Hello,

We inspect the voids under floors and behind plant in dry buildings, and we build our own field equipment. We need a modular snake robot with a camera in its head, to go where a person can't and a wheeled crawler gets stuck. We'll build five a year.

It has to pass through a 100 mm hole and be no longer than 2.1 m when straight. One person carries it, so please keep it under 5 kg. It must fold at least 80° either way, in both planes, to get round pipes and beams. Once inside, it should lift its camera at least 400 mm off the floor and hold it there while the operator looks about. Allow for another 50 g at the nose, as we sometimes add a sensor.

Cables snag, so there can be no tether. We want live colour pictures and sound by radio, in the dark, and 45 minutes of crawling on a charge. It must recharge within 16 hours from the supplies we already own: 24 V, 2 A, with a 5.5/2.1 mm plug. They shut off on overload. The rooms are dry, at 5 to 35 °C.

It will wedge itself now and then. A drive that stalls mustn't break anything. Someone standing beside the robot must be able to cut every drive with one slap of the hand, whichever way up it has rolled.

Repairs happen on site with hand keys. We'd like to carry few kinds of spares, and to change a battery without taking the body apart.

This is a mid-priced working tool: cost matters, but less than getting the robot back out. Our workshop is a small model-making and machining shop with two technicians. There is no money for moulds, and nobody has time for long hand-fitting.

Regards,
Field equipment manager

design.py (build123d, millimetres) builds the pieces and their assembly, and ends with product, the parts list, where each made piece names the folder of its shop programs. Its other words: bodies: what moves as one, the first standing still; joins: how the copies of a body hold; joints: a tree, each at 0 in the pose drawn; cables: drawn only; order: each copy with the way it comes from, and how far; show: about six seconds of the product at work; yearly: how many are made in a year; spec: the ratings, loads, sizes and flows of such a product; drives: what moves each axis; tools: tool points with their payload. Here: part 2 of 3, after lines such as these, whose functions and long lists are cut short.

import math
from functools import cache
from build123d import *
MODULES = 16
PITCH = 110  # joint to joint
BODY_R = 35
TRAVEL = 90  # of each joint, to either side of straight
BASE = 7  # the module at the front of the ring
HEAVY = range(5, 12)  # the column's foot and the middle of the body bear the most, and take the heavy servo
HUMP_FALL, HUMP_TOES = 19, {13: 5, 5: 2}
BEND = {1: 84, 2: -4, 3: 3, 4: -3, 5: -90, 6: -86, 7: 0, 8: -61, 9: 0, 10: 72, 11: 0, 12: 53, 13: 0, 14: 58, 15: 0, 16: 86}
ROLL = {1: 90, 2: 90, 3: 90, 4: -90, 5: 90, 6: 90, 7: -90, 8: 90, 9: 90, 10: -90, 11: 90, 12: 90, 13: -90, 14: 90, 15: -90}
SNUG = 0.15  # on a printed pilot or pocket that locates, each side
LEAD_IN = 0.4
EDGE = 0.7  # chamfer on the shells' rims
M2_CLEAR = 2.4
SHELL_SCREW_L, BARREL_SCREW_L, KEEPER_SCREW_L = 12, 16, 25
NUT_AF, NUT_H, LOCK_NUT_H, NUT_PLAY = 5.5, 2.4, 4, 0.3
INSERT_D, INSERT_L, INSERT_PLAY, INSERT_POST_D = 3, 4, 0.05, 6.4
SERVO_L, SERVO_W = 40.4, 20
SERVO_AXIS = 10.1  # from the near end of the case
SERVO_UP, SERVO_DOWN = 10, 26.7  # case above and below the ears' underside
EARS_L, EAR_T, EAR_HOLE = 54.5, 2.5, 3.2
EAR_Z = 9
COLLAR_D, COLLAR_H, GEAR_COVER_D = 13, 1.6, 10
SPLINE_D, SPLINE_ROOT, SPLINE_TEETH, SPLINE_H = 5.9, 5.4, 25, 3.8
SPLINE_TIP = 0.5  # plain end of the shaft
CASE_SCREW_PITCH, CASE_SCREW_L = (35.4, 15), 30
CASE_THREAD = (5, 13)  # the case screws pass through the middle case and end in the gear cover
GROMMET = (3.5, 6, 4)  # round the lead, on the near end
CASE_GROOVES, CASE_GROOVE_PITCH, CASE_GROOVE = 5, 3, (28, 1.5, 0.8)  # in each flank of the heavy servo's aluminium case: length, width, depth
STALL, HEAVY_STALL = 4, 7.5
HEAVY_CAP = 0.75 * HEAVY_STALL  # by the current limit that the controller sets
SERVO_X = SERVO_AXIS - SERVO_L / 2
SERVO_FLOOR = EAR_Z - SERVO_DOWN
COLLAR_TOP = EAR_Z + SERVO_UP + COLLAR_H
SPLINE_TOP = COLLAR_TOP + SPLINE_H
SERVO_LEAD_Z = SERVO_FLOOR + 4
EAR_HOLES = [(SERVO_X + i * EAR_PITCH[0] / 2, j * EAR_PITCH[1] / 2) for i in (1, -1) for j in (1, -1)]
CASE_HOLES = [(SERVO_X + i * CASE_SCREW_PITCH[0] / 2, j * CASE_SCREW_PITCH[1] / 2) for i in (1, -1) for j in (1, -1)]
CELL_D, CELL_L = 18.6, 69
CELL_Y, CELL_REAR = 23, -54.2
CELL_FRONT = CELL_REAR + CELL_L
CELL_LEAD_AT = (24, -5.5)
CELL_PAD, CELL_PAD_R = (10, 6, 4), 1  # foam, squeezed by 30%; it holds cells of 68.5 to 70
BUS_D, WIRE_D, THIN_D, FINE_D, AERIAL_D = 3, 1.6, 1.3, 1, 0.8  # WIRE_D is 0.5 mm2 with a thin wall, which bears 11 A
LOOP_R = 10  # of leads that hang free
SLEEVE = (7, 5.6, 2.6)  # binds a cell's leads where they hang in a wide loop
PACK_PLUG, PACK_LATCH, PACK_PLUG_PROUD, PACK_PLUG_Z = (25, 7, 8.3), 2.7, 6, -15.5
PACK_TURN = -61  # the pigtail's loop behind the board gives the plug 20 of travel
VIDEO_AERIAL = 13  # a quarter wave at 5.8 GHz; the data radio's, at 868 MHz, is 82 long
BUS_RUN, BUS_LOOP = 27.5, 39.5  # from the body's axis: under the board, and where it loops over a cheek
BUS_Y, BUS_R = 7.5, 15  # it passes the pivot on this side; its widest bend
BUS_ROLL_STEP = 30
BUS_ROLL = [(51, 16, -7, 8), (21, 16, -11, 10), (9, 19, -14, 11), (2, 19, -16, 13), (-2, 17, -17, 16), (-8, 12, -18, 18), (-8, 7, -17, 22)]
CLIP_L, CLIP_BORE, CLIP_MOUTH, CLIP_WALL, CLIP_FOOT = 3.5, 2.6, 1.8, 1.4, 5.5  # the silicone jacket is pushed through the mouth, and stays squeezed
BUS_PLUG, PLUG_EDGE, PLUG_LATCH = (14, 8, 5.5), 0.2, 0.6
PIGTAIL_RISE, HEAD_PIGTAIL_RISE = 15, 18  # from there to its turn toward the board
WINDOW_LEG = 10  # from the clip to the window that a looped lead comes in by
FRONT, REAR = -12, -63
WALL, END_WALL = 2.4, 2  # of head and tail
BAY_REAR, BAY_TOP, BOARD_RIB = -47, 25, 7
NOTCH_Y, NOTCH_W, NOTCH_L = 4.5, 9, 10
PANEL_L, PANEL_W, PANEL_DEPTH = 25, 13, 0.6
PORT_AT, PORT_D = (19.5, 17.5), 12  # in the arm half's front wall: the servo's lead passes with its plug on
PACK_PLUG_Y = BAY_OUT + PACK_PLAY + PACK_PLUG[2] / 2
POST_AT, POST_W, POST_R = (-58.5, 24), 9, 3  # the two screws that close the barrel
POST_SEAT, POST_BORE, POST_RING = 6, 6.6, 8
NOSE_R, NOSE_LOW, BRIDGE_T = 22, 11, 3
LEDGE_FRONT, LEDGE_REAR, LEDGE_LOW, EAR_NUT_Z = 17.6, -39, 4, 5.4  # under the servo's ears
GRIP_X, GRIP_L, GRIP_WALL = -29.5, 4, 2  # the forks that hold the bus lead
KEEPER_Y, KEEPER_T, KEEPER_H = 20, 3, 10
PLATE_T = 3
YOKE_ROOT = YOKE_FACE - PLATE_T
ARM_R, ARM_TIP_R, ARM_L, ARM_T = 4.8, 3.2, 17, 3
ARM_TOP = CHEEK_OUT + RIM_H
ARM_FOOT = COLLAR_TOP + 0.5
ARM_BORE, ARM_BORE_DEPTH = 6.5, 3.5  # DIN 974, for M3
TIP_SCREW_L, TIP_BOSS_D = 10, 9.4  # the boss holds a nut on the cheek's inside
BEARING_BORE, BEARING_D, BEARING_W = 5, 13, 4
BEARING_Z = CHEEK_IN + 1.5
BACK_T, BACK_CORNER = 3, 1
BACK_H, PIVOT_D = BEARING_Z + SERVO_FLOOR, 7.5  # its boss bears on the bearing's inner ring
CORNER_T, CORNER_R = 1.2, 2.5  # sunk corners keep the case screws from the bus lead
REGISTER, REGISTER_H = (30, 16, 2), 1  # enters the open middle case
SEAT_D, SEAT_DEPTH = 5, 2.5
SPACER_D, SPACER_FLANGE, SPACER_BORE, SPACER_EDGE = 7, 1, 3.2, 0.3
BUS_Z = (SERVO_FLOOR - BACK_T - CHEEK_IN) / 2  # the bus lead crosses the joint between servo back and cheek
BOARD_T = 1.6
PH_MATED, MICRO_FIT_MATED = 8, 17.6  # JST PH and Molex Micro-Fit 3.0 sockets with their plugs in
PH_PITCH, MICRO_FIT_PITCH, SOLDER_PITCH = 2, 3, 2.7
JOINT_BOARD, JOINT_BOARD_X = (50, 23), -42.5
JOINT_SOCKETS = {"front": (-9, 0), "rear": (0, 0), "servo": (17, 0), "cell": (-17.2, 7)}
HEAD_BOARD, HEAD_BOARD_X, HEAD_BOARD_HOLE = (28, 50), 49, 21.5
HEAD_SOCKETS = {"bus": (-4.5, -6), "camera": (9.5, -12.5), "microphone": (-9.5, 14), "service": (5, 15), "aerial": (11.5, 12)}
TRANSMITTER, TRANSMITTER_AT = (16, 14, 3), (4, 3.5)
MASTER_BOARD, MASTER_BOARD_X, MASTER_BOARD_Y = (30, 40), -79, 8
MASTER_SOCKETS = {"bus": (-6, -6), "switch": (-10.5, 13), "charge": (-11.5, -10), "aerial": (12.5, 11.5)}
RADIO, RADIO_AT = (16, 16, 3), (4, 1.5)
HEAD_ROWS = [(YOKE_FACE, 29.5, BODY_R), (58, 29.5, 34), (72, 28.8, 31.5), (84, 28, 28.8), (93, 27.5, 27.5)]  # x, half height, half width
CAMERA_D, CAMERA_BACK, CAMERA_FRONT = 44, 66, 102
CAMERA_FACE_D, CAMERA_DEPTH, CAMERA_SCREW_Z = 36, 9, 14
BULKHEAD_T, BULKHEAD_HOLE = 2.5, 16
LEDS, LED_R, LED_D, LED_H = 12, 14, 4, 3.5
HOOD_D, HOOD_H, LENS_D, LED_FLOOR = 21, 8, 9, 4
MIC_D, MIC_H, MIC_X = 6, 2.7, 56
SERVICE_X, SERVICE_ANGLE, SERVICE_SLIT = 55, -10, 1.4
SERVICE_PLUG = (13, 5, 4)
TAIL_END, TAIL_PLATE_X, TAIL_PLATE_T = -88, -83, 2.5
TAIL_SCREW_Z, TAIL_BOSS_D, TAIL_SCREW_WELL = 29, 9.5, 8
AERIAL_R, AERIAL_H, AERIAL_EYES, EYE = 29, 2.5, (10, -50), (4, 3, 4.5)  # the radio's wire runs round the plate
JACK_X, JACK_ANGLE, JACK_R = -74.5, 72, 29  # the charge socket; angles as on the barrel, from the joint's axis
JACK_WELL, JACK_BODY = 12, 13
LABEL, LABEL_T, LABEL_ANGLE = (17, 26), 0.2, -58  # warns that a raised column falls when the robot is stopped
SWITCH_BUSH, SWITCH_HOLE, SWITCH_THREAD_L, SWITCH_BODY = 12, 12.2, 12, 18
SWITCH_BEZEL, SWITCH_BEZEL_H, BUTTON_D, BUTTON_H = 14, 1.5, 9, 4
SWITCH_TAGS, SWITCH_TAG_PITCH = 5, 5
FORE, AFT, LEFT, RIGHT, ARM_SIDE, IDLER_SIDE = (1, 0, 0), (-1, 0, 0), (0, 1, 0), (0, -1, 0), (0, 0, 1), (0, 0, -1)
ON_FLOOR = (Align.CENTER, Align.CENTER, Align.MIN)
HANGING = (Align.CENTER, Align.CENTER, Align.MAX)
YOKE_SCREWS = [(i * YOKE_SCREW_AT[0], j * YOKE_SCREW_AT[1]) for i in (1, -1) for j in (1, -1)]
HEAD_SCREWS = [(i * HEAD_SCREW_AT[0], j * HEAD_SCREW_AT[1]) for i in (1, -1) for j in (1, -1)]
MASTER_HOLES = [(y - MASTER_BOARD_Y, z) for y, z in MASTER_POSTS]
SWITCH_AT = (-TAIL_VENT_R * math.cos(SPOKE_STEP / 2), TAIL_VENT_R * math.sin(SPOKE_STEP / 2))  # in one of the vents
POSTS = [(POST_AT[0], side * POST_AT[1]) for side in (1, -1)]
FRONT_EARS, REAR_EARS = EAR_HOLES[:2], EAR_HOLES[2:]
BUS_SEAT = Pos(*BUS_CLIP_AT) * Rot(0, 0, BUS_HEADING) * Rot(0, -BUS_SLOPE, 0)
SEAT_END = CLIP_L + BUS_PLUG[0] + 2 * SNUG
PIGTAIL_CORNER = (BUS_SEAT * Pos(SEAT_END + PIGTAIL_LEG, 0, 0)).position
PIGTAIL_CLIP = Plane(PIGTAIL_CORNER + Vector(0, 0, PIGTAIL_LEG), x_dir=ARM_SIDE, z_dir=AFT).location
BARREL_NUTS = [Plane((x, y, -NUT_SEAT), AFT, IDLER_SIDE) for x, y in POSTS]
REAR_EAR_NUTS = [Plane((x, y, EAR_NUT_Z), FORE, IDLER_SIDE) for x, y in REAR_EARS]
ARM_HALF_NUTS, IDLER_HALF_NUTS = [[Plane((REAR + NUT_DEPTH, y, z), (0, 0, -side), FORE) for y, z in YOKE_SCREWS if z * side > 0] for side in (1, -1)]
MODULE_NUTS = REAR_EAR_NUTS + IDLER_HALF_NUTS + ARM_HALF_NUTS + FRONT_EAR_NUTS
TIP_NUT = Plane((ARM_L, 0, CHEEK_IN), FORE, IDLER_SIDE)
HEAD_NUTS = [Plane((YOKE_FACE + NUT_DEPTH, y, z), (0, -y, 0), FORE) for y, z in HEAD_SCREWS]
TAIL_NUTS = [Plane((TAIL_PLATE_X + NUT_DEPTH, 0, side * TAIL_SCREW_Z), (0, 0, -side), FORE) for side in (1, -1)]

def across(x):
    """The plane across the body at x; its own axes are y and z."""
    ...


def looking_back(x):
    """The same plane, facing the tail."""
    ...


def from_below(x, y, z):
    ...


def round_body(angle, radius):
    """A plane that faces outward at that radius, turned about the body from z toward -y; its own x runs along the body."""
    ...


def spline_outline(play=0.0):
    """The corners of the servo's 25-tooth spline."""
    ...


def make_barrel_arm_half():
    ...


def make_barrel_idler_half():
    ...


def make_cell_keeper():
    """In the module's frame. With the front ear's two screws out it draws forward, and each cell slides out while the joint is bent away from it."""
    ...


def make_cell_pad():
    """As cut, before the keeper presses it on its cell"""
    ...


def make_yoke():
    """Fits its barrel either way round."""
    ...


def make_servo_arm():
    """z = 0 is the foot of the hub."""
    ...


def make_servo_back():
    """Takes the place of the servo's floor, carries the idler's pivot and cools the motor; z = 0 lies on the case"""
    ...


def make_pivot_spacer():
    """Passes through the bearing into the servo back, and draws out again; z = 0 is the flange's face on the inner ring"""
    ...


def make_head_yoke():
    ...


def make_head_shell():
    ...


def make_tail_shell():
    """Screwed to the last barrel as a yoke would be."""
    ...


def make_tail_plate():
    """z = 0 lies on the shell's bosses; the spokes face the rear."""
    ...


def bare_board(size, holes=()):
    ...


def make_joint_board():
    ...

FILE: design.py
def make_head_board():
    return bare_board(HEAD_BOARD, [(0, HEAD_BOARD_HOLE), (0, -HEAD_BOARD_HOLE)])


def make_master_board():
    return bare_board(MASTER_BOARD, MASTER_HOLES)


# ---------------------------------------------------------------- bought units
def make_servo_case():
    """In the module's frame. Its floor is off, and the servo back closes it."""
    height = SERVO_UP + SERVO_DOWN
    with BuildPart() as case:
        with BuildSketch(Plane.XY.offset(SERVO_FLOOR)):
            with Locations((SERVO_X, 0)):
                RectangleRounded(SERVO_L, SERVO_W, BACK_CORNER)
        extrude(amount=height)
        with BuildSketch(Plane.XY.offset(EAR_Z)):
            with Locations((SERVO_X, 0)):
                Rectangle(EARS_L, SERVO_W)
            with Locations(*EAR_HOLES):
                Circle(EAR_HOLE / 2, mode=Mode.SUBTRACT)
        extrude(amount=EAR_T)
        with BuildSketch(Plane.XY.offset(SERVO_FLOOR + height)):
            Circle(COLLAR_D / 2)
            with Locations((-COLLAR_D / 2 - 1.5, 0)):
                Circle(GEAR_COVER_D / 2)
        extrude(amount=COLLAR_H)
        with Locations((0, 0, COLLAR_TOP)):
            Hole(SPLINE_D / 2 + 0.05, 4)
        with BuildSketch(Plane.XY.offset(SERVO_FLOOR)):
            with Locations((SERVO_X, 0)):
                RectangleRounded(REGISTER[0] + SNUG, REGISTER[1] + SNUG, REGISTER[2])
        extrude(amount=REGISTER_H + 0.5, mode=Mode.SUBTRACT)
        with Locations((SERVO_AXIS, 0, SERVO_LEAD_Z)):
            Box(*GROMMET, align=(Align.MIN, Align.CENTER, Align.CENTER))
        with Locations(*[from_below(x, y, SERVO_FLOOR) for x, y in CASE_HOLES]):
            Hole(M2_CLEAR / 2, CASE_THREAD[0] - SERVO_FLOOR)
            Hole(2 / 2, CASE_THREAD[1] - SERVO_FLOOR)  # M2
    return case.part


def make_heavy_servo_case():
    """The same standard case in aluminium, grooved to cool its brushless motor"""
    plain, (length, width, depth) = make_servo_case(), CASE_GROOVE
    with BuildPart() as case:
        add(plain)
        with BuildSketch(Plane.XZ.offset(SERVO_W / 2), Plane.XZ.offset(-SERVO_W / 2)):
            with Locations((SERVO_X, 0)), GridLocations(0, CASE_GROOVE_PITCH, 1, CASE_GROOVES):
                SlotOverall(length, width)
        extrude(amount=depth, both=True, mode=Mode.SUBTRACT)
    return case.part


def make_servo_output():
    with BuildPart() as output:
        with Locations((0, 0, COLLAR_TOP - 4)):
            Cylinder(SPLINE_D / 2, 4, align=ON_FLOOR)
            Cylinder(SPLINE_ROOT / 2 - 0.1, 4 + SPLINE_H, align=ON_FLOOR)
        with BuildSketch(Plane.XY.offset(COLLAR_TOP)):
            Polygon(*spline_outline(), align=None)
        extrude(amount=SPLINE_H - SPLINE_TIP)
        with Locations((0, 0, SPLINE_TOP)):
            Hole(3 / 2, 6)  # M3
    return output.part


def make_heavy_servo_output():
    return make_servo_output()


def make_cell():
    """Sleeved, with its protection board, thermistor and return strip under the sleeve; the leads leave at the top."""
    with BuildPart() as cell:
        Cylinder(CELL_D / 2, CELL_L, align=ON_FLOOR)
        chamfer(cell.edges().filter_by(GeomType.CIRCLE), 0.5)
        with Locations((0, 0, CELL_L)):  # the sleeve ends on an insulating disc
            Hole(3, 0.3)
    return cell.part


def make_bearing_inner():
    with BuildPart() as ring:
        Cylinder(3.8, BEARING_W, align=ON_FLOOR)
        Hole(BEARING_BORE / 2)
    return ring.part


def make_bearing_outer():
    with BuildPart() as ring:
        Cylinder(BEARING_D / 2, BEARING_W, align=ON_FLOOR)
        Hole(3.85)
        for z in (0, BEARING_W):  # the seals lie below the rings
            with Locations((0, 0, z)):
                Hole(5.4, 0.3)
    return ring.part


def make_camera_case():
    """z = 0 is its back."""
    length = CAMERA_FRONT - CAMERA_BACK
    with BuildPart() as case:
        Cylinder(CAMERA_D / 2, length, align=ON_FLOOR)
        fillet(case.edges().sort_by(Axis.Z)[-1], 1.5)
        with Locations((0, 0, length)):
            CounterSinkHole(CAMERA_FACE_D / 2, CAMERA_FACE_D / 2 + 0.8, CAMERA_DEPTH, 90)
        with Locations((0, CAMERA_SCREW_Z), (0, -CAMERA_SCREW_Z)):
            Hole(3 / 2, 7)  # M3
    return case.part


def make_camera_face():
    """The LED board with the lens in its hood."""
    with BuildPart() as face:
        Cylinder(CAMERA_FACE_D / 2, LED_FLOOR, align=ON_FLOOR)
        Cylinder(HOOD_D / 2, HOOD_H, align=ON_FLOOR)
        with Locations((0, 0, HOOD_H)):
            CounterSinkHole(LENS_D / 2, HOOD_D / 2 - 2.5, HOOD_H - LED_FLOOR, 130)
    return face.part


def make_camera_led():
    with BuildPart() as led:
        Cylinder(LED_D / 2, LED_H, align=ON_FLOOR)
        fillet(led.edges().sort_by(Axis.Z)[-1], LED_D / 2 - 0.2)
    return led.part


def make_microphone():
    with BuildPart() as capsule:
        Cylinder(MIC_D / 2, MIC_H, align=ON_FLOOR)
        chamfer(capsule.edges().filter_by(GeomType.CIRCLE), 0.2)
    return capsule.part


def shielded_module(size):
    length, width, height = size
    with BuildPart() as module:
        Box(length, width, 1, align=ON_FLOOR)
        Box(length - 3, width - 2, height, align=ON_FLOOR)
    return module.part


def make_video_transmitter():
    return shielded_module(TRANSMITTER)


def make_radio():
    return shielded_module(RADIO)


def inline_plug(size, latch=PLUG_LATCH):
    """Plug and socket, mated, with the latch on top; the lead runs along x."""
    length, width, height = size
    with BuildPart() as plug:
        Box(length, width, height)
        chamfer(plug.edges().filter_by(Axis.X), PLUG_EDGE)
        with Locations((length / 5, 0, height / 2)):
            Box(length / 2, width / 3, latch, align=ON_FLOOR)
    return plug.part


def make_pack_plug():
    return inline_plug(PACK_PLUG, PACK_LATCH)


def make_lead_sleeve():
    """As shrunk onto a cell's leads, which run along x."""
    length, width, height = SLEEVE
    with BuildPart() as sleeve:
        with BuildSketch(across(0)):
            SlotOverall(width, height)
            SlotOverall(3 * WIRE_D, WIRE_D, mode=Mode.SUBTRACT)
        extrude(amount=length / 2, both=True)
    return sleeve.part


def make_bus_plug():
    return inline_plug(BUS_PLUG)


def make_service_plug():
    return inline_plug(SERVICE_PLUG)


def make_switch():
    """z = 0 is the underside of the bezel, which bears on the tail plate."""
    with BuildPart() as switch:
        Cylinder(SWITCH_BEZEL / 2, SWITCH_BEZEL_H, align=ON_FLOOR)
        chamfer(switch.edges().sort_by(Axis.Z)[-1], EDGE)
        Cylinder(BUTTON_D / 2, BUTTON_H, align=ON_FLOOR)
        fillet(switch.edges().sort_by(Axis.Z)[-1], EDGE)
        Cylinder(SWITCH_BUSH / 2, SWITCH_THREAD_L, align=HANGING)
        Cylinder(SWITCH_BUSH / 2 - 1, SWITCH_BODY, align=HANGING)
        with Locations((0, 0, -SWITCH_BODY)), GridLocations(SWITCH_TAG_PITCH, 0, 2, 1):
            Box(0.5, 2.2, SWITCH_TAGS, align=HANGING)
    return switch.part


def make_warning_label():
    """In the tail's frame, on the floor of its panel."""
    (length, width), floor = LABEL, BODY_R - PANEL_DEPTH
    with BuildPart() as label:
        with BuildSketch(across(JACK_X)):
            Circle(floor + LABEL_T)
            Circle(floor, mode=Mode.SUBTRACT)
            Rectangle(width, 2 * BODY_R, rotation=LABEL_ANGLE, align=(Align.CENTER, Align.MIN), mode=Mode.INTERSECT)
        extrude(amount=length / 2, both=True)
    return label.part


def make_charge_socket():
    with BuildPart() as socket:
        for d, z0, z1 in ((6.5, -JACK_BODY, -8), (8, -8, 0), (10, 0, 2)):
            with Locations((0, 0, z0)):
                Cylinder(d / 2, z1 - z0, align=ON_FLOOR)
        with BuildSketch(Plane.XY.offset(2)):
            Circle(5.6 / 2)
            Circle(2.1 / 2, mode=Mode.SUBTRACT)
        extrude(amount=-9, mode=Mode.SUBTRACT)
    return socket.part


# ---------------------------------------------------------------- fasteners
def cap_screw(d, length, head_d, key):
    with BuildPart() as screw:
        Cylinder(head_d / 2, d, align=ON_FLOOR)
        Cylinder(d / 2, length, align=HANGING)
        with BuildSketch(Plane.XY.offset(d)):
            RegularPolygon(key / 2, 6, major_radius=False)
        extrude(amount=-0.55 * d, mode=Mode.SUBTRACT)
    return screw.part


def button_screw(length):
    with BuildPart() as screw:
        Cone(5.7 / 2, 1.7, 1.65, align=ON_FLOOR)
        Cylinder(3 / 2, length, align=HANGING)
        with BuildSketch(Plane.XY.offset(1.65)):
            RegularPolygon(1, 6, major_radius=False)
        extrude(amount=-1.1, mode=Mode.SUBTRACT)
    return screw.part


def nut(d, flats, height):
    with BuildPart() as hexagon:
        with BuildSketch():
            RegularPolygon(flats / 2, 6, major_radius=False)
            Circle(d / 2, mode=Mode.SUBTRACT)
        extrude(amount=height)
    return hexagon.part


def make_barrel_screw():
    return cap_screw(3, BARREL_SCREW_L, 5.5, 2.5)


def make_keeper_screw():
    return cap_screw(3, KEEPER_SCREW_L, 5.5, 2.5)


def make_arm_screw():
    return cap_screw(3, 8, 5.5, 2.5)


def make_case_screw():
    return cap_screw(2, CASE_SCREW_L, 3.8, 1.5)


def make_pivot_screw():
    return button_screw(14)


def make_shell_screw():
    return button_screw(SHELL_SCREW_L)


def make_tip_screw():
    return button_screw(TIP_SCREW_L)


def make_board_screw():
    return cap_screw(2, 6, 3.8, 1.5)


def make_board_insert():
    with BuildPart() as insert:
        Cylinder(INSERT_D / 2, INSERT_L, align=HANGING)
        Hole(2 / 2)
    return insert.part


def make_shell_nut():
    return nut(3, NUT_AF, NUT_H)


def make_barrel_nut():
    hexagon = make_shell_nut()
    with BuildPart() as locking:
        add(hexagon)
        with Locations((0, 0, NUT_H)):
            Cylinder(5.2 / 2, LOCK_NUT_H - NUT_H, align=ON_FLOOR)
        chamfer(locking.faces().sort_by(Axis.Z)[-1].edges(), LEAD_IN)
        Hole(3 / 2)
    return locking.part


def make_socket_nut():
    return nut(8, 13, 4)


def make_switch_nut():
    return nut(SWITCH_BUSH, 14, 2)


# ---------------------------------------------------------------- where everything stands
ALL = range(1, MODULES + 1)
LIGHT = [k for k in ALL if k not in HEAVY]
MODULE = {BASE: Location(Plane((0, 0, BODY_R), x_dir=(1, 0, 0), z_dir=(0, -1, 0)))}
for k in range(BASE, 1, -1):
    MODULE[k - 1] = MODULE[k] * Rot(0, 0, BEND[k]) * Pos(PITCH, 0, 0) * Rot(ROLL[k - 1], 0, 0)
for k in range(BASE, MODULES):
    MODULE[k + 1] = MODULE[k] * Rot(-ROLL[k], 0, 0) * Pos(-PITCH, 0, 0) * Rot(0, 0, -BEND[k + 1])
YOKE = {k: MODULE[k] * Rot(0, 0, BEND[k]) for k in ALL}
HEAD, TAIL = YOKE[1], MODULE[MODULES]

JOINT_BOARD_PLACE = Plane((JOINT_BOARD_X, 0, 0), x_dir=ARM_SIDE, z_dir=AFT).location
HEAD_BOARD_PLACE = across(HEAD_BOARD_X).location
MASTER_BOARD_PLACE = across(MASTER_BOARD_X).location * Pos(MASTER_BOARD_Y, 0)
CAMERA_FACE_PLACE = across(CAMERA_FRONT - CAMERA_DEPTH).location
MIC_PLACE = round_body(-90, HEAD_ROWS[0][1] - MIC_H - 0.3).location * Pos(MIC_X, 0, 0)
TAIL_PLATE_PLACE = looking_back(TAIL_PLATE_X).location
SWITCH_PLACE = looking_back(TAIL_END).location * Pos(*SWITCH_AT) * Rot(0, 0, 90)
SOCKET_PLACE = round_body(JACK_ANGLE, JACK_R).location * Pos(JACK_X, 0, 0)
BUS_PLUG_PLACE = BUS_SEAT * Plane(((CLIP_L + SEAT_END) / 2, 0, 0), x_dir=AFT, z_dir=RIGHT).location  # the cells sweep past above it
PACK_PLUG_PLACES = {side: Plane((FRONT + PACK_PLUG_PROUD - PACK_PLUG[0] / 2, side * PACK_PLUG_Y, PACK_PLUG_Z), x_dir=FORE, z_dir=(0, side, 0)).location
                    for side in (1, -1)}
SERVICE_PLUG_PLACE = Plane((50, -40, -16), x_dir=(0, -2, -5), z_dir=(0, -5, 2)).location
PIVOT_PLACE = from_below(0, 0, -BEARING_Z - BEARING_W)
PAD_PLACES = [Plane((LEDGE_FRONT, side * (KEEPER_Y - CELL_PAD[1] / 2), 0), x_dir=ARM_SIDE, z_dir=AFT).location for side in (1, -1)]
# The leads of these cells hang in a wide loop, with a sleeve on it.
SLEEVES = {(2, -1): Plane((30.5, -23, 13.5), x_dir=(1, 2, 1), z_dir=(2, -1, 0)), (8, 1): Plane((35, 4, 10), x_dir=RIGHT, z_dir=FORE),
           (10, -1): Plane((35, -3, 9), x_dir=(0, 2, -1), z_dir=FORE), (16, -1): Plane((6, -PACK_PLUG_Y, PACK_PLUG_Z), x_dir=AFT, z_dir=ARM_SIDE)}
LOOPED_JOINTS = {3: 3, 8: 11}  # x of the crest, where a bus lead loops over the cheek; these face sideways or up when the snake lies down


if __name__ == "__main__":
    arm_half, idler_half, yoke = make_barrel_arm_half(), make_barrel_idler_half(), make_yoke()
    servo_case, servo_output, servo_arm, servo_back = make_servo_case(), make_servo_output(), make_servo_arm(), make_servo_back()
    heavy_case, heavy_output = make_heavy_servo_case(), make_heavy_servo_output()
    spacer, inner_ring, outer_ring = make_pivot_spacer(), make_bearing_inner(), make_bearing_outer()
    cell, keeper, pad, joint_board = make_cell(), make_cell_keeper(), make_cell_pad(), make_joint_board()
    pack_plug, sleeve, bus_plug, led = make_pack_plug(), make_lead_sleeve(), make_bus_plug(), make_camera_led()
    barrel_screw, keeper_screw, barrel_nut, case_screw = make_barrel_screw(), make_keeper_screw(), make_barrel_nut(), make_case_screw()
    arm_screw, pivot_screw, shell_screw, shell_nut = make_arm_screw(), make_pivot_screw(), make_shell_screw(), make_shell_nut()
    tip_screw, board_screw, insert = make_tip_screw(), make_board_screw(), make_board_insert()
    board_holes = [HEAD * HEAD_BOARD_PLACE * Pos(0, side * HEAD_BOARD_HOLE) for side in (1, -1)] + [TAIL * MASTER_BOARD_PLACE * Pos(*at) for at in MASTER_HOLES]
    assembly = Compound(children=[
        *[MODULE[k] * idler_half for k in ALL],  # Barrel idler half
        *[MODULE[k] * arm_half for k in ALL],  # Barrel arm half
        *[YOKE[k] * yoke for k in ALL[1:]],  # Yoke
        *[MODULE[k] * servo_case for k in LIGHT],  # Servo case
        *[YOKE[k] * servo_output for k in LIGHT],  # Servo output
        *[MODULE[k] * heavy_case for k in HEAVY],  # Heavy servo case
        *[YOKE[k] * heavy_output for k in HEAVY],  # Heavy servo output
        *[YOKE[k] * Pos(0, 0, ARM_FOOT) * servo_arm for k in ALL],  # Servo arm
        *[MODULE[k] * from_below(0, 0, SERVO_FLOOR) * servo_back for k in ALL],  # Servo back
        *[MODULE[k] * PIVOT_PLACE * spacer for k in ALL],  # Pivot spacer
        *[MODULE[k] * from_below(0, 0, -BEARING_Z) * inner_ring for k in ALL],  # Bearing inner ring
        *[YOKE[k] * from_below(0, 0, -BEARING_Z) * outer_ring for k in ALL],  # Bearing outer ring
        *[MODULE[k] * PIVOT_PLACE * Pos(0, 0, SPACER_FLANGE) * pivot_screw for k in ALL],  # Pivot screw
        *[MODULE[k] * across(CELL_REAR).location * Pos(side * CELL_Y, 0) * cell for k in ALL for side in (1, -1)],  # Cell
        *[MODULE[k] * keeper for k in ALL],  # Cell keeper
        *[MODULE[k] * place * pad for k in ALL for place in PAD_PLACES],  # Cell pad
        *[MODULE[k] * JOINT_BOARD_PLACE * joint_board for k in ALL],  # Joint board
        *[MODULE[k] * place * pack_plug for k in ALL for place in PACK_PLUG_PLACES.values()],  # Pack plug
        *[MODULE[k] * place.location * sleeve for (k, side), place in SLEEVES.items()],  # Lead sleeve
        *[YOKE[k] * BUS_PLUG_PLACE * bus_plug for k in ALL],  # Bus plug
        *[MODULE[k] * from_below(x, y, SERVO_FLOOR - CORNER_T) * case_screw for k in ALL for x, y in CASE_HOLES],  # Case screw
        *[MODULE[k] * Pos(x, y, POST_SEAT) * barrel_screw for k in ALL for x, y in POSTS],  # Barrel screw
        *[MODULE[k] * Pos(x, y, EAR_Z + EAR_T + BRIDGE_T) * keeper_screw for k in ALL for x, y in FRONT_EARS],  # Keeper screw
        *[MODULE[k] * seat.location * barrel_nut for k in ALL for seat in BARREL_NUTS],  # Barrel nut
        *[MODULE[k] * Pos(x, y, EAR_Z + EAR_T) * shell_screw for k in ALL for x, y in REAR_EARS],  # Shell screw
        *[MODULE[k] * looking_back(REAR - PLATE_T).location * Pos(*at) * shell_screw for k in ALL for at in YOKE_SCREWS],  # Shell screw
        *[HEAD * looking_back(YOKE_ROOT).location * Pos(*at) * shell_screw for at in HEAD_SCREWS],  # Shell screw
        *[TAIL * TAIL_PLATE_PLACE * Pos(0, side * TAIL_SCREW_Z, TAIL_PLATE_T) * shell_screw for side in (1, -1)],  # Shell screw
        *[MODULE[k] * seat.location * shell_nut for k in ALL for seat in MODULE_NUTS],  # Shell nut
        *[YOKE[k] * TIP_NUT.location * shell_nut for k in ALL],  # Shell nut
        *[HEAD * seat.location * shell_nut for seat in HEAD_NUTS],  # Shell nut
        *[TAIL * seat.location * shell_nut for seat in TAIL_NUTS],  # Shell nut
        *[YOKE[k] * Pos(0, 0, ARM_TOP - ARM_BORE_DEPTH) * arm_screw for k in ALL],  # Arm screw
        *[HEAD * looking_back(CAMERA_BACK - BULKHEAD_T).location * Pos(0, side * CAMERA_SCREW_Z) * arm_screw for side in (1, -1)],  # Arm screw
        *[YOKE[k] * Pos(ARM_L, 0, ARM_TOP) * tip_screw for k in ALL],  # Tip screw
        *[hole * Pos(0, 0, BOARD_T) * board_screw for hole in board_holes],  # Board screw
        *[hole * insert for hole in board_holes],  # Board insert
        HEAD * make_head_yoke(),  # Head yoke-1
        HEAD * make_head_shell(),  # Head shell-1
        HEAD * HEAD_BOARD_PLACE * make_head_board(),  # Head board-1
        HEAD * HEAD_BOARD_PLACE * Pos(*TRANSMITTER_AT, BOARD_T) * make_video_transmitter(),  # Video transmitter-1
        HEAD * across(CAMERA_BACK).location * make_camera_case(),  # Camera case-1
        HEAD * CAMERA_FACE_PLACE * make_camera_face(),  # Camera face-1
        *[HEAD * CAMERA_FACE_PLACE * Pos(0, 0, LED_FLOOR) * at * led for at in PolarLocations(LED_R, LEDS, 180 / LEDS)],  # Camera LED
        HEAD * MIC_PLACE * make_microphone(),  # Microphone-1
        HEAD * SERVICE_PLUG_PLACE * make_service_plug(),  # Service plug-1
        TAIL * make_tail_shell(),  # Tail shell-1
        TAIL * make_warning_label(),  # Warning label-1
        TAIL * TAIL_PLATE_PLACE * make_tail_plate(),  # Tail plate-1
        TAIL * MASTER_BOARD_PLACE * make_master_board(),  # Master board-1
        TAIL * MASTER_BOARD_PLACE * from_below(*RADIO_AT, 0) * make_radio(),  # Radio-1
        TAIL * SWITCH_PLACE * make_switch(),  # Switch-1
        TAIL * SWITCH_PLACE * from_below(0, 0, TAIL_END - TAIL_PLATE_X) * make_switch_nut(),  # Switch nut-1
        TAIL * SOCKET_PLACE * make_charge_socket(),  # Charge socket-1
        TAIL * SOCKET_PLACE * from_below(0, 0, -WALL) * make_socket_nut(),  # Socket nut-1
    ])


# ---------------------------------------------------------------- the product
def spot(frame, at=(0, 0, 0)):
    return (frame * Pos(*at)).position


def point(frame, at=(0, 0, 0)):
    return [round(v, 4) for v in spot(frame, at)]


def way(frame, along):
    return [round(v, 6) for v in (spot(frame, along) - frame.position).normalized()]


def link(k):
    return f"module {k}" if k else "head"


def copies(name, k, each=1, first=0):
    """The copies of a piece that belong to module k."""
    return [f"{name}-{first + each * (k - 1) + n + 1}" for n in range(each)]


def yoke_of(k):
    """The yoke that spans joint k."""
    return f"Yoke-{k - 1}" if k > 1 else "Head yoke-1"


def servo_of(k):
    """The case and the output of joint k's servo."""
    name, kind = ("Heavy servo", HEAVY) if k in HEAVY else ("Servo", LIGHT)
    return [f"{name} {part}-{kind.index(k) + 1}" for part in ("case", "output")]


def keeper_screws(k):
    return copies("Keeper screw", k, 2)


def rear_screws(k):
    return copies("Shell screw", k, 4, 2 * MODULES)


def sleeves_of(k):
    return [f"Lead sleeve-{n + 1}" for n, (module, side) in enumerate(SLEEVES) if module == k]


def module_nuts(k):
    """The nuts that are bonded in each piece of module k."""
    nuts = copies("Shell nut", k, len(MODULE_NUTS))
    return {f"Barrel idler half-{k}": nuts[:4], f"Barrel arm half-{k}": nuts[4:6], f"Cell keeper-{k}": nuts[6:]}


def tip_nut(k):
    return f"Shell nut-{len(MODULE_NUTS) * MODULES + k}"


HEAD_SCREW_COPIES = copies("Shell screw", 1, 4, 6 * MODULES)
TAIL_SCREW_COPIES = copies("Shell screw", 1, 2, 6 * MODULES + 4)
HEAD_NUT_COPIES = copies("Shell nut", 1, 4, (len(MODULE_NUTS) + 1) * MODULES)
TAIL_NUT_COPIES = copies("Shell nut", 1, 2, (len(MODULE_NUTS) + 1) * MODULES + 4)
CAMERA_SCREW_COPIES = copies("Arm screw", 1, 2, MODULES)
BOARD_SCREW_COPIES, BOARD_INSERT_COPIES = copies("Board screw", 1, 2), copies("Board insert", 1, 2)
MASTER_SCREW_COPIES, MASTER_INSERT_COPIES = copies("Board screw", 2, 2), copies("Board insert", 2, 2)
CAMERA_COPIES = ["Camera case-1", "Camera face-1", *copies("Camera LED", 1, LEDS)]
BONDED = [*[pair for k in ALL for pair in module_nuts(k).items()], *[(f"Cell keeper-{k}", copies("Cell pad", k, 2)) for k in ALL],
          *[(yoke_of(k), [tip_nut(k)]) for k in ALL], ("Head yoke-1", BOARD_INSERT_COPIES), ("Head shell-1", [*HEAD_NUT_COPIES, "Microphone-1"]),
          ("Tail shell-1", [*TAIL_NUT_COPIES, "Warning label-1"]), ("Tail plate-1", MASTER_INSERT_COPIES)]

def body(k):
    """Link k: its own module, and what turns with it in the joint behind."""
    own = ["Head shell-1", "Head board-1", "Video transmitter-1", "Microphone-1", "Service plug-1", *CAMERA_COPIES,
           *HEAD_SCREW_COPIES, *HEAD_NUT_COPIES, *CAMERA_SCREW_COPIES, *BOARD_SCREW_COPIES, *BOARD_INSERT_COPIES]
    if k:
        own = [f"{name}-{k}" for name in ("Barrel idler half", "Barrel arm half", "Servo back", "Pivot spacer", "Bearing inner ring",
                                          "Pivot screw", "Joint board", "Cell keeper")] + servo_of(k)[:1]
        own += [copy for name in ("Cell", "Cell pad", "Pack plug", "Barrel screw", "Barrel nut", "Shell screw") for copy in copies(name, k, 2)]
        own += [*copies("Case screw", k, 4), *copies("Shell nut", k, len(MODULE_NUTS)), *keeper_screws(k), *rear_screws(k), *sleeves_of(k)]
    if k == MODULES:
        return own + ["Tail shell-1", "Warning label-1", "Tail plate-1", "Master board-1", "Radio-1", "Switch-1", "Switch nut-1", "Charge socket-1", "Socket nut-1",
                      *TAIL_SCREW_COPIES, *TAIL_NUT_COPIES, *MASTER_SCREW_COPIES, *MASTER_INSERT_COPIES]
    return own + [yoke_of(k + 1), tip_nut(k + 1), servo_of(k + 1)[1]] + [f"{name}-{k + 1}" for name in ("Servo arm", "Bearing outer ring", "Arm screw", "Tip screw", "Bus plug")]


def uncoiled(k):
    """The ring lies against the column's foot, and opens before a joint in it has its whole range."""
    return {f"J{n}": -BEND[n] for n in range(MODULES, BASE, -2) if n != k}


def joint(k):
    """Positive bends the link in front toward its module's +y; the chain is held at the base module."""
    on, moves, sense = (k, k - 1, 1) if k <= BASE else (k - 1, k, -1)
    return {"name": f"J{k}", "type": "hinge", "on": link(on), "moves": link(moves), "at": point(MODULE[k]),
            "axis": way(MODULE[k], (0, 0, sense)), "range": [-TRAVEL - BEND[k], TRAVEL - BEND[k]]} | ({"after": uncoiled(k)} if k > 3 else {})


def drive(k):
    """A servo gives a third of its stall for long."""
    rated, peak = (2.5, HEAVY_CAP) if k in HEAVY else (1.3, STALL)
    return {"joint": f"J{k}", "by": servo_of(k), "rated": rated, "peak": peak, "speed": 350, "brake": False}


OUTWARD = [*range(BASE, 0, -1), *range(BASE + 1, MODULES + 1)]


def put(names, frame=None, along=None, travel=40):
    return {"put": names} | ({"from": way(frame, along), "travel": travel} if frame else {})


def put_along(name, frame, *moves):
    """Several straight moves, from the piece's place outward."""
    return {"put": [name], "path": [[round(v, 4) for v in spot(frame, move) - frame.position] for move in moves]}


def into_slots(nuts, frame, seats, travel=6):
    return [put([name], frame, tuple(seat.x_dir), travel) for name, seat in zip(nuts, seats)]


def aside(name, steps, frame, along, travel):
    """A group is built on the bench and then goes in as one."""
    return [{"group": name, "steps": steps}, put([f"@{name}"], frame, along, travel)]


def yoke_steps(k):
    """The bearing is pressed in on the bench, with the cheek backed up."""
    frame = YOKE[k]
    return [put([yoke_of(k)]), put([tip_nut(k)], frame, IDLER_SIDE, 10), put([f"Bearing inner ring-{k}", f"Bearing outer ring-{k}"], frame, IDLER_SIDE, 12)]


def tail_steps():
    """The charge socket's and the bus's leads are plugged to the master board before the plate goes home."""
    plate = [put(["Tail plate-1"]), put(MASTER_INSERT_COPIES, TAIL, FORE, 10), put(["Switch-1"], TAIL, AFT, 30), put(["Switch nut-1"], TAIL, FORE, 25),
             *aside("master", [put(["Master board-1"]), put(["Radio-1"], TAIL, AFT, 10)], TAIL, FORE, 20), put(MASTER_SCREW_COPIES, TAIL, FORE, 20)]
    return [*aside("tail shell", [put(["Tail shell-1"]), *into_slots(TAIL_NUT_COPIES, TAIL, TAIL_NUTS, 10),
                                  put(["Warning label-1"], TAIL * round_body(LABEL_ANGLE, BODY_R).location, ARM_SIDE, 10)], TAIL, AFT, 20),
            put(rear_screws(MODULES), TAIL, AFT, 70),
            put(["Charge socket-1"], TAIL * SOCKET_PLACE, ARM_SIDE, 22), put(["Socket nut-1"], TAIL * SOCKET_PLACE, IDLER_SIDE, 14),
            *aside("tail plate", plate, TAIL, AFT, 25), put(TAIL_SCREW_COPIES, TAIL, AFT, 20)]


def module_steps(k):
    """A module is built aside, in its idler half. The board's two pigtails go first: each plug down the bay, through the slot and forward into its port.
    The board's sockets are plugged while the module lies open; the yoke or the tail closes its rear."""
    frame = MODULE[k]
    (idler_half, idler_nuts), (arm_half, arm_nuts), (keeper, keeper_nuts) = module_nuts(k).items()
    servo = [put(servo_of(k)), put([f"Servo back-{k}"], frame, IDLER_SIDE, 20), put(copies("Case screw", k, 4), frame, IDLER_SIDE, 35)]
    steps = [
        put([idler_half]), *into_slots(idler_nuts, frame, REAR_EAR_NUTS + IDLER_HALF_NUTS, 8), put(copies("Barrel nut", k, 2), frame, AFT, 12),
        *[put_along(plug, frame, (-13, 0, 0), (0, -side * PORT_AT[0], 0), (17, 0, 0), (0, 0, 45)) for plug, side in zip(copies("Pack plug", k, 2), PACK_PLUG_PLACES)],
        put([f"Joint board-{k}"], frame, ARM_SIDE, 40),
        *aside(f"servo {k}", servo, frame, ARM_SIDE, 45),
        put(copies("Shell screw", k, 2), frame, ARM_SIDE, 55),
        *aside(f"arm half {k}", [put([arm_half]), *into_slots(arm_nuts, frame, ARM_HALF_NUTS, 8)], frame, ARM_SIDE, 35),
        put(copies("Barrel screw", k, 2), frame, ARM_SIDE, 50),
        put(copies("Cell", k, 2), frame, FORE, 80),
        *aside(f"keeper {k}", [put([keeper]), put([*keeper_nuts, *copies("Cell pad", k, 2)], frame, AFT, 12)], frame, FORE, 15),
        put(keeper_screws(k), frame, ARM_SIDE, 50),
        *[put([sleeve], frame, FORE, 40) for sleeve in sleeves_of(k)]]
    if k == MODULES:
        return {"group": link(k), "steps": steps + tail_steps()}
    return {"group": link(k), "steps": [*steps, *aside(f"yoke {k + 1}", yoke_steps(k + 1), frame, AFT, 20), put(rear_screws(k), frame, AFT, 70)]}


def head_steps():
    """The camera's and the microphone's leads are plugged before the nose goes home."""
    nose = [put(["Head shell-1"]), *into_slots(HEAD_NUT_COPIES, HEAD, HEAD_NUTS, 10), put(CAMERA_COPIES, HEAD, FORE),
            put(CAMERA_SCREW_COPIES, HEAD, AFT, 30), put(["Microphone-1"], HEAD, LEFT, 10)]
    return {"group": link(0), "steps": [
        *yoke_steps(1), put(BOARD_INSERT_COPIES, HEAD, FORE, 10),
        *aside("head board", [put(["Head board-1"]), put(["Video transmitter-1"], HEAD, FORE, 10)], HEAD, FORE, 20),
        put(BOARD_SCREW_COPIES, HEAD, FORE, 20),
        *aside("nose", nose, HEAD, FORE, 30),
        put(HEAD_SCREW_COPIES, HEAD, AFT, 70),
        put(["Service plug-1"], HEAD, RIGHT, 20)]}


def joint_steps(k):
    """The next link slides in between, or over, the cheeks; pivot and arm go in from either side.
    The bus is plugged last, beside the joint; then the plug is pressed into its seat and the leads into their clips."""
    new, along = (k - 1, FORE) if k <= BASE else (k, AFT)
    frame = YOKE[k]
    return [
        module_steps(new) if new else head_steps(),
        put([f"@{link(new)}"], frame, along, 50),
        put([f"Pivot spacer-{k}"], frame, IDLER_SIDE, 12),
        put([f"Pivot screw-{k}"], frame, IDLER_SIDE, 20),
        put([f"Servo arm-{k}"], frame, ARM_SIDE, 16),
        put([f"Arm screw-{k}", f"Tip screw-{k}"], frame, ARM_SIDE, 16),
        put([f"Bus plug-{k}"], frame * BUS_SEAT, ARM_SIDE, 10)]


# Leads run from corner to corner
BOARD_FACE = JOINT_BOARD_X - BOARD_T
RED, BLACK, WHITE = "red rubber", "black rubber", "white rubber"
CELL_WIRES = [(WIRE_D, RED), (WIRE_D, BLACK), (THIN_D, BLACK)]  # plus, minus, and the thermistor's twin
LONG_LOOPS = {  # cell leads that hang in a wide loop, inside the circle that the bus plug sweeps: the corners before their sleeve, and after it
    (2, -1): ([(20, -24, -5.5), (24, -32, 0), (25.5, -33, 8.5)], [(37, -10, 20), (34, -8, 4), (21, -PACK_PLUG_Y, PACK_PLUG_Z)]),
    (8, 1): ([(22, 24, -5.5), (27, 25, 4), (35, 17, 10)], [(35, -9, 10), (34, -9, -2), (32, 14, -3), (22, PACK_PLUG_Y, PACK_PLUG_Z)]),
    (10, -1): ([(22, -24, -5.5), (29, -22, 17), (35, -15, 15)], [(35, 11, 2), (34, 3, -7), (32, -14, -4), (22, -PACK_PLUG_Y, PACK_PLUG_Z)]),
    (16, -1): ([(22, -24, -5.5), (25, -15, 12), (31, 6, 20), (38, -4, 14), (29, -22, -2), (20, -PACK_PLUG_Y, PACK_PLUG_Z)], []),
}


def corners(k, frame, *places):
    return [(link(k), spot(frame, at)) for at in places]


def lead(d, finish, route, widest=None):
    """Rounds each corner of a route at three diameters, or at up to the widest radius where the lead hangs free."""
    links, places = zip(*route)
    legs = [b - a for a, b in zip(places, places[1:])]
    turns = [0, *[math.tan(math.radians(a.get_angle(b)) / 2) for a, b in zip(legs, legs[1:])], 0]
    room = [leg.length / max(a + b, 0.01) for leg, a, b in zip(legs, turns, turns[1:])]
    stations = [(links[0], places[0], legs[0])]
    for n in range(1, len(legs)):
        before, after, radius = legs[n - 1].normalized(), legs[n].normalized(), min(widest or 3 * d, room[n - 1], room[n])
        stations.append((links[n], places[n] - before * radius * turns[n], before))
        if turns[n] > 0.6:
            stations.append((links[n], places[n] + (after - before).normalized() * radius * (math.hypot(1, turns[n]) - 1), before + after))
        stations.append((links[n], places[n] + after * radius * turns[n], after))
    stations.append((links[-1], places[-1], legs[-1]))
    kept = [here for here, following in zip(stations[1:], stations[2:]) if min((here[1] - other[1]).length for other in (following, stations[0])) > 0.3]
    return {"d": d, "finish": finish, "through": [[name, [round(v, 4) for v in at], [round(v, 6) for v in along.normalized()]]
                                                  for name, at, along in [stations[0], *kept, stations[-1]]]}


def wires(k, frame, kinds, *stretches, widest=None):
    """Wires side by side. A stretch is the step from one wire to the next, and then the corners of their middle."""
    middle = (len(kinds) - 1) / 2
    return [lead(d, finish, corners(k, frame, *[Vector(at) + Vector(step) * (n - middle) for step, *places in stretches for at in places]), widest)
            for n, (d, finish) in enumerate(kinds)]


def on_axis(place, *distances):
    """Places along a plug's own axis."""
    return [spot(place, (x, 0, 0)) for x in distances]


def bus_roll(bend):
    """The corners of the bus lead's loop at this bend of its joint."""
    steps = (bend + TRAVEL) / BUS_ROLL_STEP
    row = min(int(steps), len(BUS_ROLL) - 2)
    return [a + (b - a) * (steps - row) for a, b in zip(BUS_ROLL[row], BUS_ROLL[row + 1])]


def bus_leads(k):
    """Two pigtails that meet at the joint's plug. The module's own turns behind its board, leaves by the fork in the bay's mouth, passes the pivot between
    servo back and cheek, and enters the yoke's clip from the side. Its slack is a loop ahead of the pivot, which rolls round with the joint
    inside the body's outline and keeps its length. The pigtail ahead lies still."""
    z, plugged = JOINT_SOCKETS["front"][0], BOARD_FACE - PH_MATED
    turn = plugged - (BUS_RUN + z) / 2
    own = corners(k, MODULE[k], (BOARD_FACE, 0, z), (turn, 0, z), (turn, 0, -BUS_RUN))
    if k in LOOPED_JOINTS:
        window, = on_axis(BUS_SEAT, -WINDOW_LEG)
        own += corners(k, MODULE[k], (GRIP_X + 7.5, 0, -BUS_RUN), (FRONT, -NOTCH_Y - 1, -BUS_LOOP + 2), (LOOPED_JOINTS[k], -NOTCH_Y - 1, -BUS_LOOP - 2))
        own += corners(k - 1, YOKE[k], (window.X, window.Y, -BUS_LOOP), window)
    else:
        first, x, y, last = bus_roll(BEND[k])
        own += corners(k, MODULE[k], (BAY_REAR - 1, 0, -BUS_RUN), (GRIP_X - 6, BUS_Y, -BUS_RUN), (FRONT - 2 * GRIP_L, BUS_Y, BUS_Z),
                       (FRONT, BUS_Y, BUS_Z), (first, BUS_Y, BUS_Z))
        own += corners(k - 1, YOKE[k], (x, y, BUS_Z), *on_axis(BUS_SEAT, -last))
    own += corners(k - 1, YOKE[k], *on_axis(BUS_SEAT, 0, CLIP_L + SNUG))
    beyond = spot(PIGTAIL_CLIP, (PIGTAIL_RISE if k > 1 else HEAD_PIGTAIL_RISE, 0, 0))
    ahead = corners(k - 1, YOKE[k], *on_axis(BUS_SEAT, SEAT_END - SNUG), PIGTAIL_CORNER, beyond)
    if k > 1:
        z = JOINT_SOCKETS["rear"][0]
        ahead += corners(k - 1, MODULE[k - 1], (beyond.X - PITCH, 0, z), (BOARD_FACE, 0, z))
    else:
        ahead += corners(0, HEAD, (HEAD_BOARD_X - LOOP_R, *HEAD_SOCKETS["bus"]), (HEAD_BOARD_X, *HEAD_SOCKETS["bus"]))
    return [lead(BUS_D, BLACK, own, BUS_R), lead(BUS_D, BLACK, ahead)]


def servo_leads(k):
    """Ground, supply and data: under the keeper, round the nose with room to draw the keeper, in by a port on the arm side, and back into their plug behind the board."""
    d = WIRE_D if k in HEAVY else THIN_D
    z, turn = JOINT_SOCKETS["servo"][0], BOARD_FACE - MICRO_FIT_MATED - 3 * WIRE_D
    return wires(k, MODULE[k], [(d, BLACK), (d, RED), (d, BLACK)],
                 [(0, d, 0), (SERVO_AXIS + GROMMET[0], 0, SERVO_LEAD_Z), (29, 0, SERVO_LEAD_Z), (28, 3, PORT_AT[1])],
                 [(0, 0, -d), (14, 18, PORT_AT[1]), (BAY_REAR, 17, PORT_AT[1] - 2), (POST_AT[0], 9.6, PORT_AT[1] - 2)],
                 [(0, 0, -MICRO_FIT_PITCH), (turn, 9.6, z), (turn, 0, z), (BOARD_FACE, 0, z)])


def cell_leads(k, side):
    """From the cell's front to its plug in the port; from there the board's pigtail runs round the bay's wall in a loop."""
    plug, half, (z, y) = PACK_PLUG_PLACES[side], PACK_PLUG[0] / 2, JOINT_SOCKETS["cell"]
    start, beside = (CELL_FRONT, side * CELL_LEAD_AT[0], CELL_LEAD_AT[1]), (side * PACK_PLUG_Y, PACK_PLUG_Z)
    flat = (0, -side * WIRE_D, 0)
    outside = [[flat, start, (CELL_FRONT + 5, *start[1:]), (CELL_FRONT + 5, *beside), *on_axis(plug, half)]]
    if (k, side) in SLEEVES:
        sleeve, (before, after) = SLEEVES[k, side], LONG_LOOPS[k, side]
        outside = [[flat, start, before[0]], [sleeve.y_dir * side * WIRE_D, *before[1:], sleeve.origin, *after[:-1]], [flat, *after[-1:], *on_axis(plug, half)]]
    return [*wires(k, MODULE[k], CELL_WIRES, *outside, widest=LOOP_R),
            *wires(k, MODULE[k], CELL_WIRES, [(0, 0, WIRE_D), *on_axis(plug, -half), (PACK_TURN, *beside)],
                   [(0, 0, SOLDER_PITCH), (PACK_TURN, side * y, z), (BOARD_FACE, side * y, z)], widest=LOOP_R)]


def head_leads():
    """The camera's and the microphone's leads lie in a loop each, so that the nose comes 40 off before they are unplugged."""
    face, top = HEAD_BOARD_X + BOARD_T, CAMERA_BACK - BULKHEAD_T - 1.8
    camera, microphone, service, aerial = [HEAD_SOCKETS[name] for name in ("camera", "microphone", "service", "aerial")]
    slit = [spot(round_body(SERVICE_ANGLE, r).location, (SERVICE_X, 0, 0)) for r in (26, 34, 42)]
    return [*wires(0, HEAD, [(FINE_D, RED), (FINE_D, BLACK), (FINE_D, WHITE)], [(0, 0, PH_PITCH), (face, *camera)], [(-FINE_D, 0, PH_PITCH), (top, *camera)],
                   [(-FINE_D, 0, 0), (top, 14, 0), (top, 6, 8), (top, -7, 8), (top, -14, 0), (top, -8, -8)],
                   [(-FINE_D, -FINE_D, 0), (top, 0, -2)], [(0, -FINE_D, 0), (CAMERA_BACK, 0, -2)]),
            *wires(0, HEAD, [(FINE_D, RED), (FINE_D, BLACK)], [(0, 0, PH_PITCH), (face, *microphone), (top, *microphone)],
                   [(FINE_D, 0, 0), (58, -19, 7), (55, -22, -4), (55, -10, -8), (55, 10, -4)], [(PH_PITCH, 0, 0), (MIC_X, 17, 0), MIC_PLACE.position]),
            *wires(0, HEAD, [(WIRE_D, RED), (WIRE_D, BLACK)], [(0, 0, SOLDER_PITCH), (face, *service)], [(-WIRE_D, 0, SOLDER_PITCH), (SERVICE_X + 3, *service)],
                   [(-WIRE_D, 0, 0), *slit, (52, -15, 34), (50, -29, 16), *on_axis(SERVICE_PLUG_PLACE, -20, -SERVICE_PLUG[0] / 2)], widest=2 * LOOP_R),
            lead(AERIAL_D, WHITE, corners(0, HEAD, (face, *aerial), Vector(face, *aerial) + Vector(VIDEO_AERIAL, 0).rotate(Axis.Z, 20)))]


def tail_leads():
    """The bus's and the charge socket's leads lie in a loop each, so that the plate comes 40 off before they are unplugged."""
    k, face = MODULES, MASTER_BOARD_X + BOARD_T
    bus, switch, charge, aerial = [(MASTER_BOARD_Y + MASTER_SOCKETS[name][0], MASTER_SOCKETS[name][1]) for name in ("bus", "switch", "charge", "aerial")]
    z, level = JOINT_SOCKETS["rear"][0], face + 2.4
    tags = spot(SWITCH_PLACE, (0, 0, -SWITCH_BODY - SWITCH_TAGS))
    jack, inward = [spot(SOCKET_PLACE, (0, 0, -JACK_BODY - r)) for r in (0, 6)]
    first, last = AERIAL_EYES
    round_plate = [*[(angle, AERIAL_R / math.cos(math.radians(15))) for angle in range(first + 15, last - 16, -30)], (-90, 21), (-115, 28), (-125, 29)]
    return [lead(BUS_D, BLACK, corners(k, TAIL, (BOARD_FACE, 0, z), (REAR - 1, 0, z), (-72, 6, 21), (-73, 26, 14), (level, 24, bus[1]), (level, *bus))),
            *wires(k, TAIL, [(FINE_D, WHITE)] * 2, [(0, 0, SWITCH_TAG_PITCH), tags], [(-FINE_D, 0, SWITCH_TAG_PITCH), (-60, tags.Y, tags.Z)],
                   [(-FINE_D, 0, 0), (-60, -14, switch[1])], [(-FINE_D, -PH_PITCH, 0), (-60, *switch)], [(0, -PH_PITCH, 0), (face, *switch)]),
            *wires(k, TAIL, [(THIN_D, RED), (THIN_D, BLACK)], [(0, 0, PH_PITCH), jack, inward, (-54, -7, 3)],
                   [(-THIN_D, 0, PH_PITCH), (-62, -6, charge[1])], [(0, 0, PH_PITCH), (face + PH_MATED, *charge), (face, *charge)]),
            lead(AERIAL_D, WHITE, corners(k, TAIL, (MASTER_BOARD_X, *aerial), (MASTER_BOARD_X - 3, *aerial),
                                          *[(TAIL_PLATE_X + AERIAL_H, *tuple(Vector(r, 0).rotate(Axis.Z, angle))[:2]) for angle, r in round_plate]), LOOP_R)]


def pose(bends, seconds):
    return {"move": {f"J{k}": round(bend - BEND[k], 1) for k, bend in bends.items()}, "seconds": seconds}


def sense(k):
    """With the snake lying straight: whether a positive bend turns joint k's front link up (odd joints) or left (even ones)."""
    turns = sum(ROLL[n] for n in range(k, BASE)) - sum(ROLL[n] for n in range(BASE, k))
    return round(math.cos(math.radians(turns)) - math.sin(math.radians(turns)))


def slither(phase):
    """A side wave along the floor."""
    return {k: 0 if k % 2 else sense(k) * 45 * math.sin(math.radians(phase + 35 * k)) for k in ALL} | {1: sense(1) * 25}


def curled(*joints):
    """On the side wave, with the head tucked in and these joints bent square, which keeps the raised links' weight close over each joint."""
    return slither(0) | {1: sense(1) * TRAVEL, 2: sense(2) * 35, 3: 0, 4: 0} | {k: sense(k) * TRAVEL for k in joints}


def humps(*crests):
    """Caterpillar humps, with their crests at these joints. Each lands on a shallow toe, so that the shells bear and the cells' ends stay off the floor.
    The tail, turned aside, keeps the round body from rolling over."""
    lift = {}
    for k in crests:
        toe = HUMP_TOES[k]
        rise = math.degrees(math.asin(math.sin(math.radians(HUMP_FALL)) + math.sin(math.radians(toe))))
        lift |= {k + 2: rise, k: -rise - HUMP_FALL, k - 2: HUMP_FALL - toe, k - 4: toe}
    return {k: sense(k) * (lift.get(k, 0) + {1: 25, 16: -85}.get(k, 0)) for k in ALL}


AMBER = "#cdb676 plastic"  # a tough, ABS-like grade: 45 MPa, 20% at break. It is translucent
SERVO_DOES = "reports angle, current and temperature, and cuts out when stalled or hot"
SERVO = f"serial-bus hobby servo, standard size, steel gears, 7.4 V 4 A, 270 deg, {STALL} N m; {SERVO_DOES}"
# Sold as the 80 kgf cm class, by its stall at 8.4 V; 85 g with its floor on
HEAVY_SERVO = f"brushless serial-bus hobby servo, standard size, aluminium case, steel gears, 7.4 V 8 A, 270 deg, {HEAVY_STALL} N m, settable current limit; {SERVO_DOES}"
CASE_THREADS = [{"male": False, "d": 2, "pitch": 0.4, "from": [x, y, CASE_THREAD[0]], "to": [x, y, CASE_THREAD[1]]} for x, y in CASE_HOLES]
OUTPUT_THREADS = [{"male": False, "d": 3, "pitch": 0.5, "from": [0, 0, SPLINE_TOP], "to": [0, 0, SPLINE_TOP - 6]}]
CAMERA = "colour camera 44 x 36 with 12 LEDs, M12 lens, 5 V 1 W"

product = {
    "name": "Modular snake robot",
    "yearly": 5,
    "pieces": {
        "Barrel arm half": {"folder": "barrel_arm_half", "material": "resin", "finish": AMBER},
        "Barrel idler half": {"folder": "barrel_idler_half", "material": "resin", "finish": AMBER},
        "Cell keeper": {"folder": "cell_keeper", "material": "resin", "finish": AMBER},
        "Cell pad": {"folder": "cell_pad", "material": "foam", "finish": "black rubber"},
        "Yoke": {"folder": "yoke", "material": "resin", "finish": AMBER},
        "Head yoke": {"folder": "head_yoke", "material": "resin", "finish": AMBER},
        "Head shell": {"folder": "head_shell", "material": "resin", "finish": AMBER},
        "Tail shell": {"folder": "tail_shell", "material": "resin", "finish": AMBER},
        "Tail plate": {"folder": "tail_plate", "material": "resin", "finish": AMBER},
        "Servo arm": {"folder": "servo_arm", "material": "aluminium 7075-T6", "finish": "#1450b4 anodised aluminium"},
        "Servo back": {"folder": "servo_back", "material": "aluminium 6061-T6", "finish": "aluminium",
                       "threads": [{"male": False, "d": 3, "pitch": 0.5, "from": [0, 0, BACK_H - SEAT_DEPTH], "to": [0, 0, -REGISTER_H]}]},
        "Pivot spacer": {"folder": "pivot_spacer", "material": "stainless steel 303", "finish": "stainless steel"},
        "Joint board": {"folder": "joint_board", "material": "FR4", "finish": "purple plastic"},
        "Head board": {"folder": "head_board", "material": "FR4", "finish": "purple plastic"},
        "Master board": {"folder": "master_board", "material": "FR4", "finish": "purple plastic"},
        "Servo case": {"bought": SERVO, "material": "pa6, glass-filled", "finish": "black plastic", "grams": 61, "threads": CASE_THREADS},
        "Servo output": {"bought": SERVO, "material": "steel", "finish": "steel", "grams": 1.2, "threads": OUTPUT_THREADS},
        "Heavy servo case": {"bought": HEAVY_SERVO, "material": "aluminium", "finish": "#1a1a1a anodised aluminium", "grams": 79, "threads": CASE_THREADS},
        "Heavy servo output": {"bought": HEAVY_SERVO, "material": "steel", "finish": "steel", "grams": 1.2, "threads": OUTPUT_THREADS},
        "Bearing inner ring": {"bought": "BEARING 695"},
        "Bearing outer ring": {"bought": "BEARING 695"},
        "Cell": {"bought": "lithium-ion cell 18650, 3.7 V 2.6 Ah 10 A, high-drain, with protection board, 22 k thermistor, leads and pull tab", "material": "steel", "finish": "#e4e8f2 plastic", "grams": 46},
        "Pack plug": {"bought": "keyed wire-to-wire plug and socket, Micro-Fit 3.0, 2 x 2 poles, 8.5 A contacts", "material": "PA6", "finish": "black plastic", "grams": 2},
        "Lead sleeve": {"bought": "heat-shrink sleeve 4.8, 7 long", "material": "LDPE", "finish": "white plastic", "grams": 0.05},
        "Bus plug": {"bought": "keyed wire-to-wire plug and socket, 2 x 3 poles at 1.25 pitch, 2 A", "material": "PA6", "finish": "black plastic", "grams": 1},
        "Service plug": {"bought": "keyed wire plug, 2 poles, 3 A", "material": "PA6", "finish": "black plastic", "grams": 0.5},
        "Camera case": {"bought": CAMERA, "material": "aluminium", "finish": "#d5dae2 paint", "grams": 42,
                        "threads": [{"male": False, "d": 3, "pitch": 0.5, "from": [0, side * CAMERA_SCREW_Z, 0], "to": [0, side * CAMERA_SCREW_Z, 7]} for side in (1, -1)]},
        "Camera face": {"bought": CAMERA, "material": "FR4", "finish": "black plastic", "grams": 8},
        "Camera LED": {"bought": CAMERA, "material": "acrylic", "finish": "#c8d0dc plastic", "grams": 0.1},
        "Microphone": {"bought": "electret microphone, 6 mm can, 2 V 0.5 mA", "material": "aluminium", "finish": "black", "grams": 0.25},
        "Video transmitter": {"bought": "video and sound transmitter module 5.8 GHz 25 mW, 5 V 0.5 W", "material": "FR4", "finish": "tin", "grams": 2},
        "Radio": {"bought": "data radio module RFM69HCW 868 MHz, 3.3 V", "material": "FR4", "finish": "tin", "grams": 2},
        "Switch": {"bought": "stop switch, panel push button 12 mm, latching, raised, 2 A 36 V", "material": "aluminium", "finish": "#7c3420 anodised aluminium", "grams": 5,
                   "threads": [{"male": True, "d": SWITCH_BUSH, "pitch": 0.75, "from": [0, 0, 0], "to": [0, 0, -SWITCH_THREAD_L]}]},
        "Switch nut": {"bought": "thin panel nut M12x0.75, hexagon 14, 2 thick, brass", "material": "brass", "finish": "nickel", "grams": 1,
                       "threads": [{"male": False, "d": SWITCH_BUSH, "pitch": 0.75, "from": [0, 0, 0], "to": [0, 0, 2]}]},
        "Charge socket": {"bought": "JACK 5.5x2.1"},
        "Socket nut": {"bought": "ISO4035 M8x1"},
        "Warning label": {"bought": "printed acrylic film label 17 x 26, self-adhesive: raised column falls when stopped, keep 1 m away, palm button in hand",
                          "material": "acrylic", "finish": "#f0c020 plastic", "grams": 0.1},
        "Barrel screw": {"bought": f"ISO4762 M3x{BARREL_SCREW_L}"},
        "Keeper screw": {"bought": f"ISO4762 M3x{KEEPER_SCREW_L}"},
        "Barrel nut": {"bought": "ISO10511 M3"},
        # Screws without a lock nut go in with thread locker
        "Arm screw": {"bought": "ISO4762 M3x8", "finish": "blackened steel"},
        "Pivot screw": {"bought": "ISO7380 M3x14", "finish": "zinc steel"},
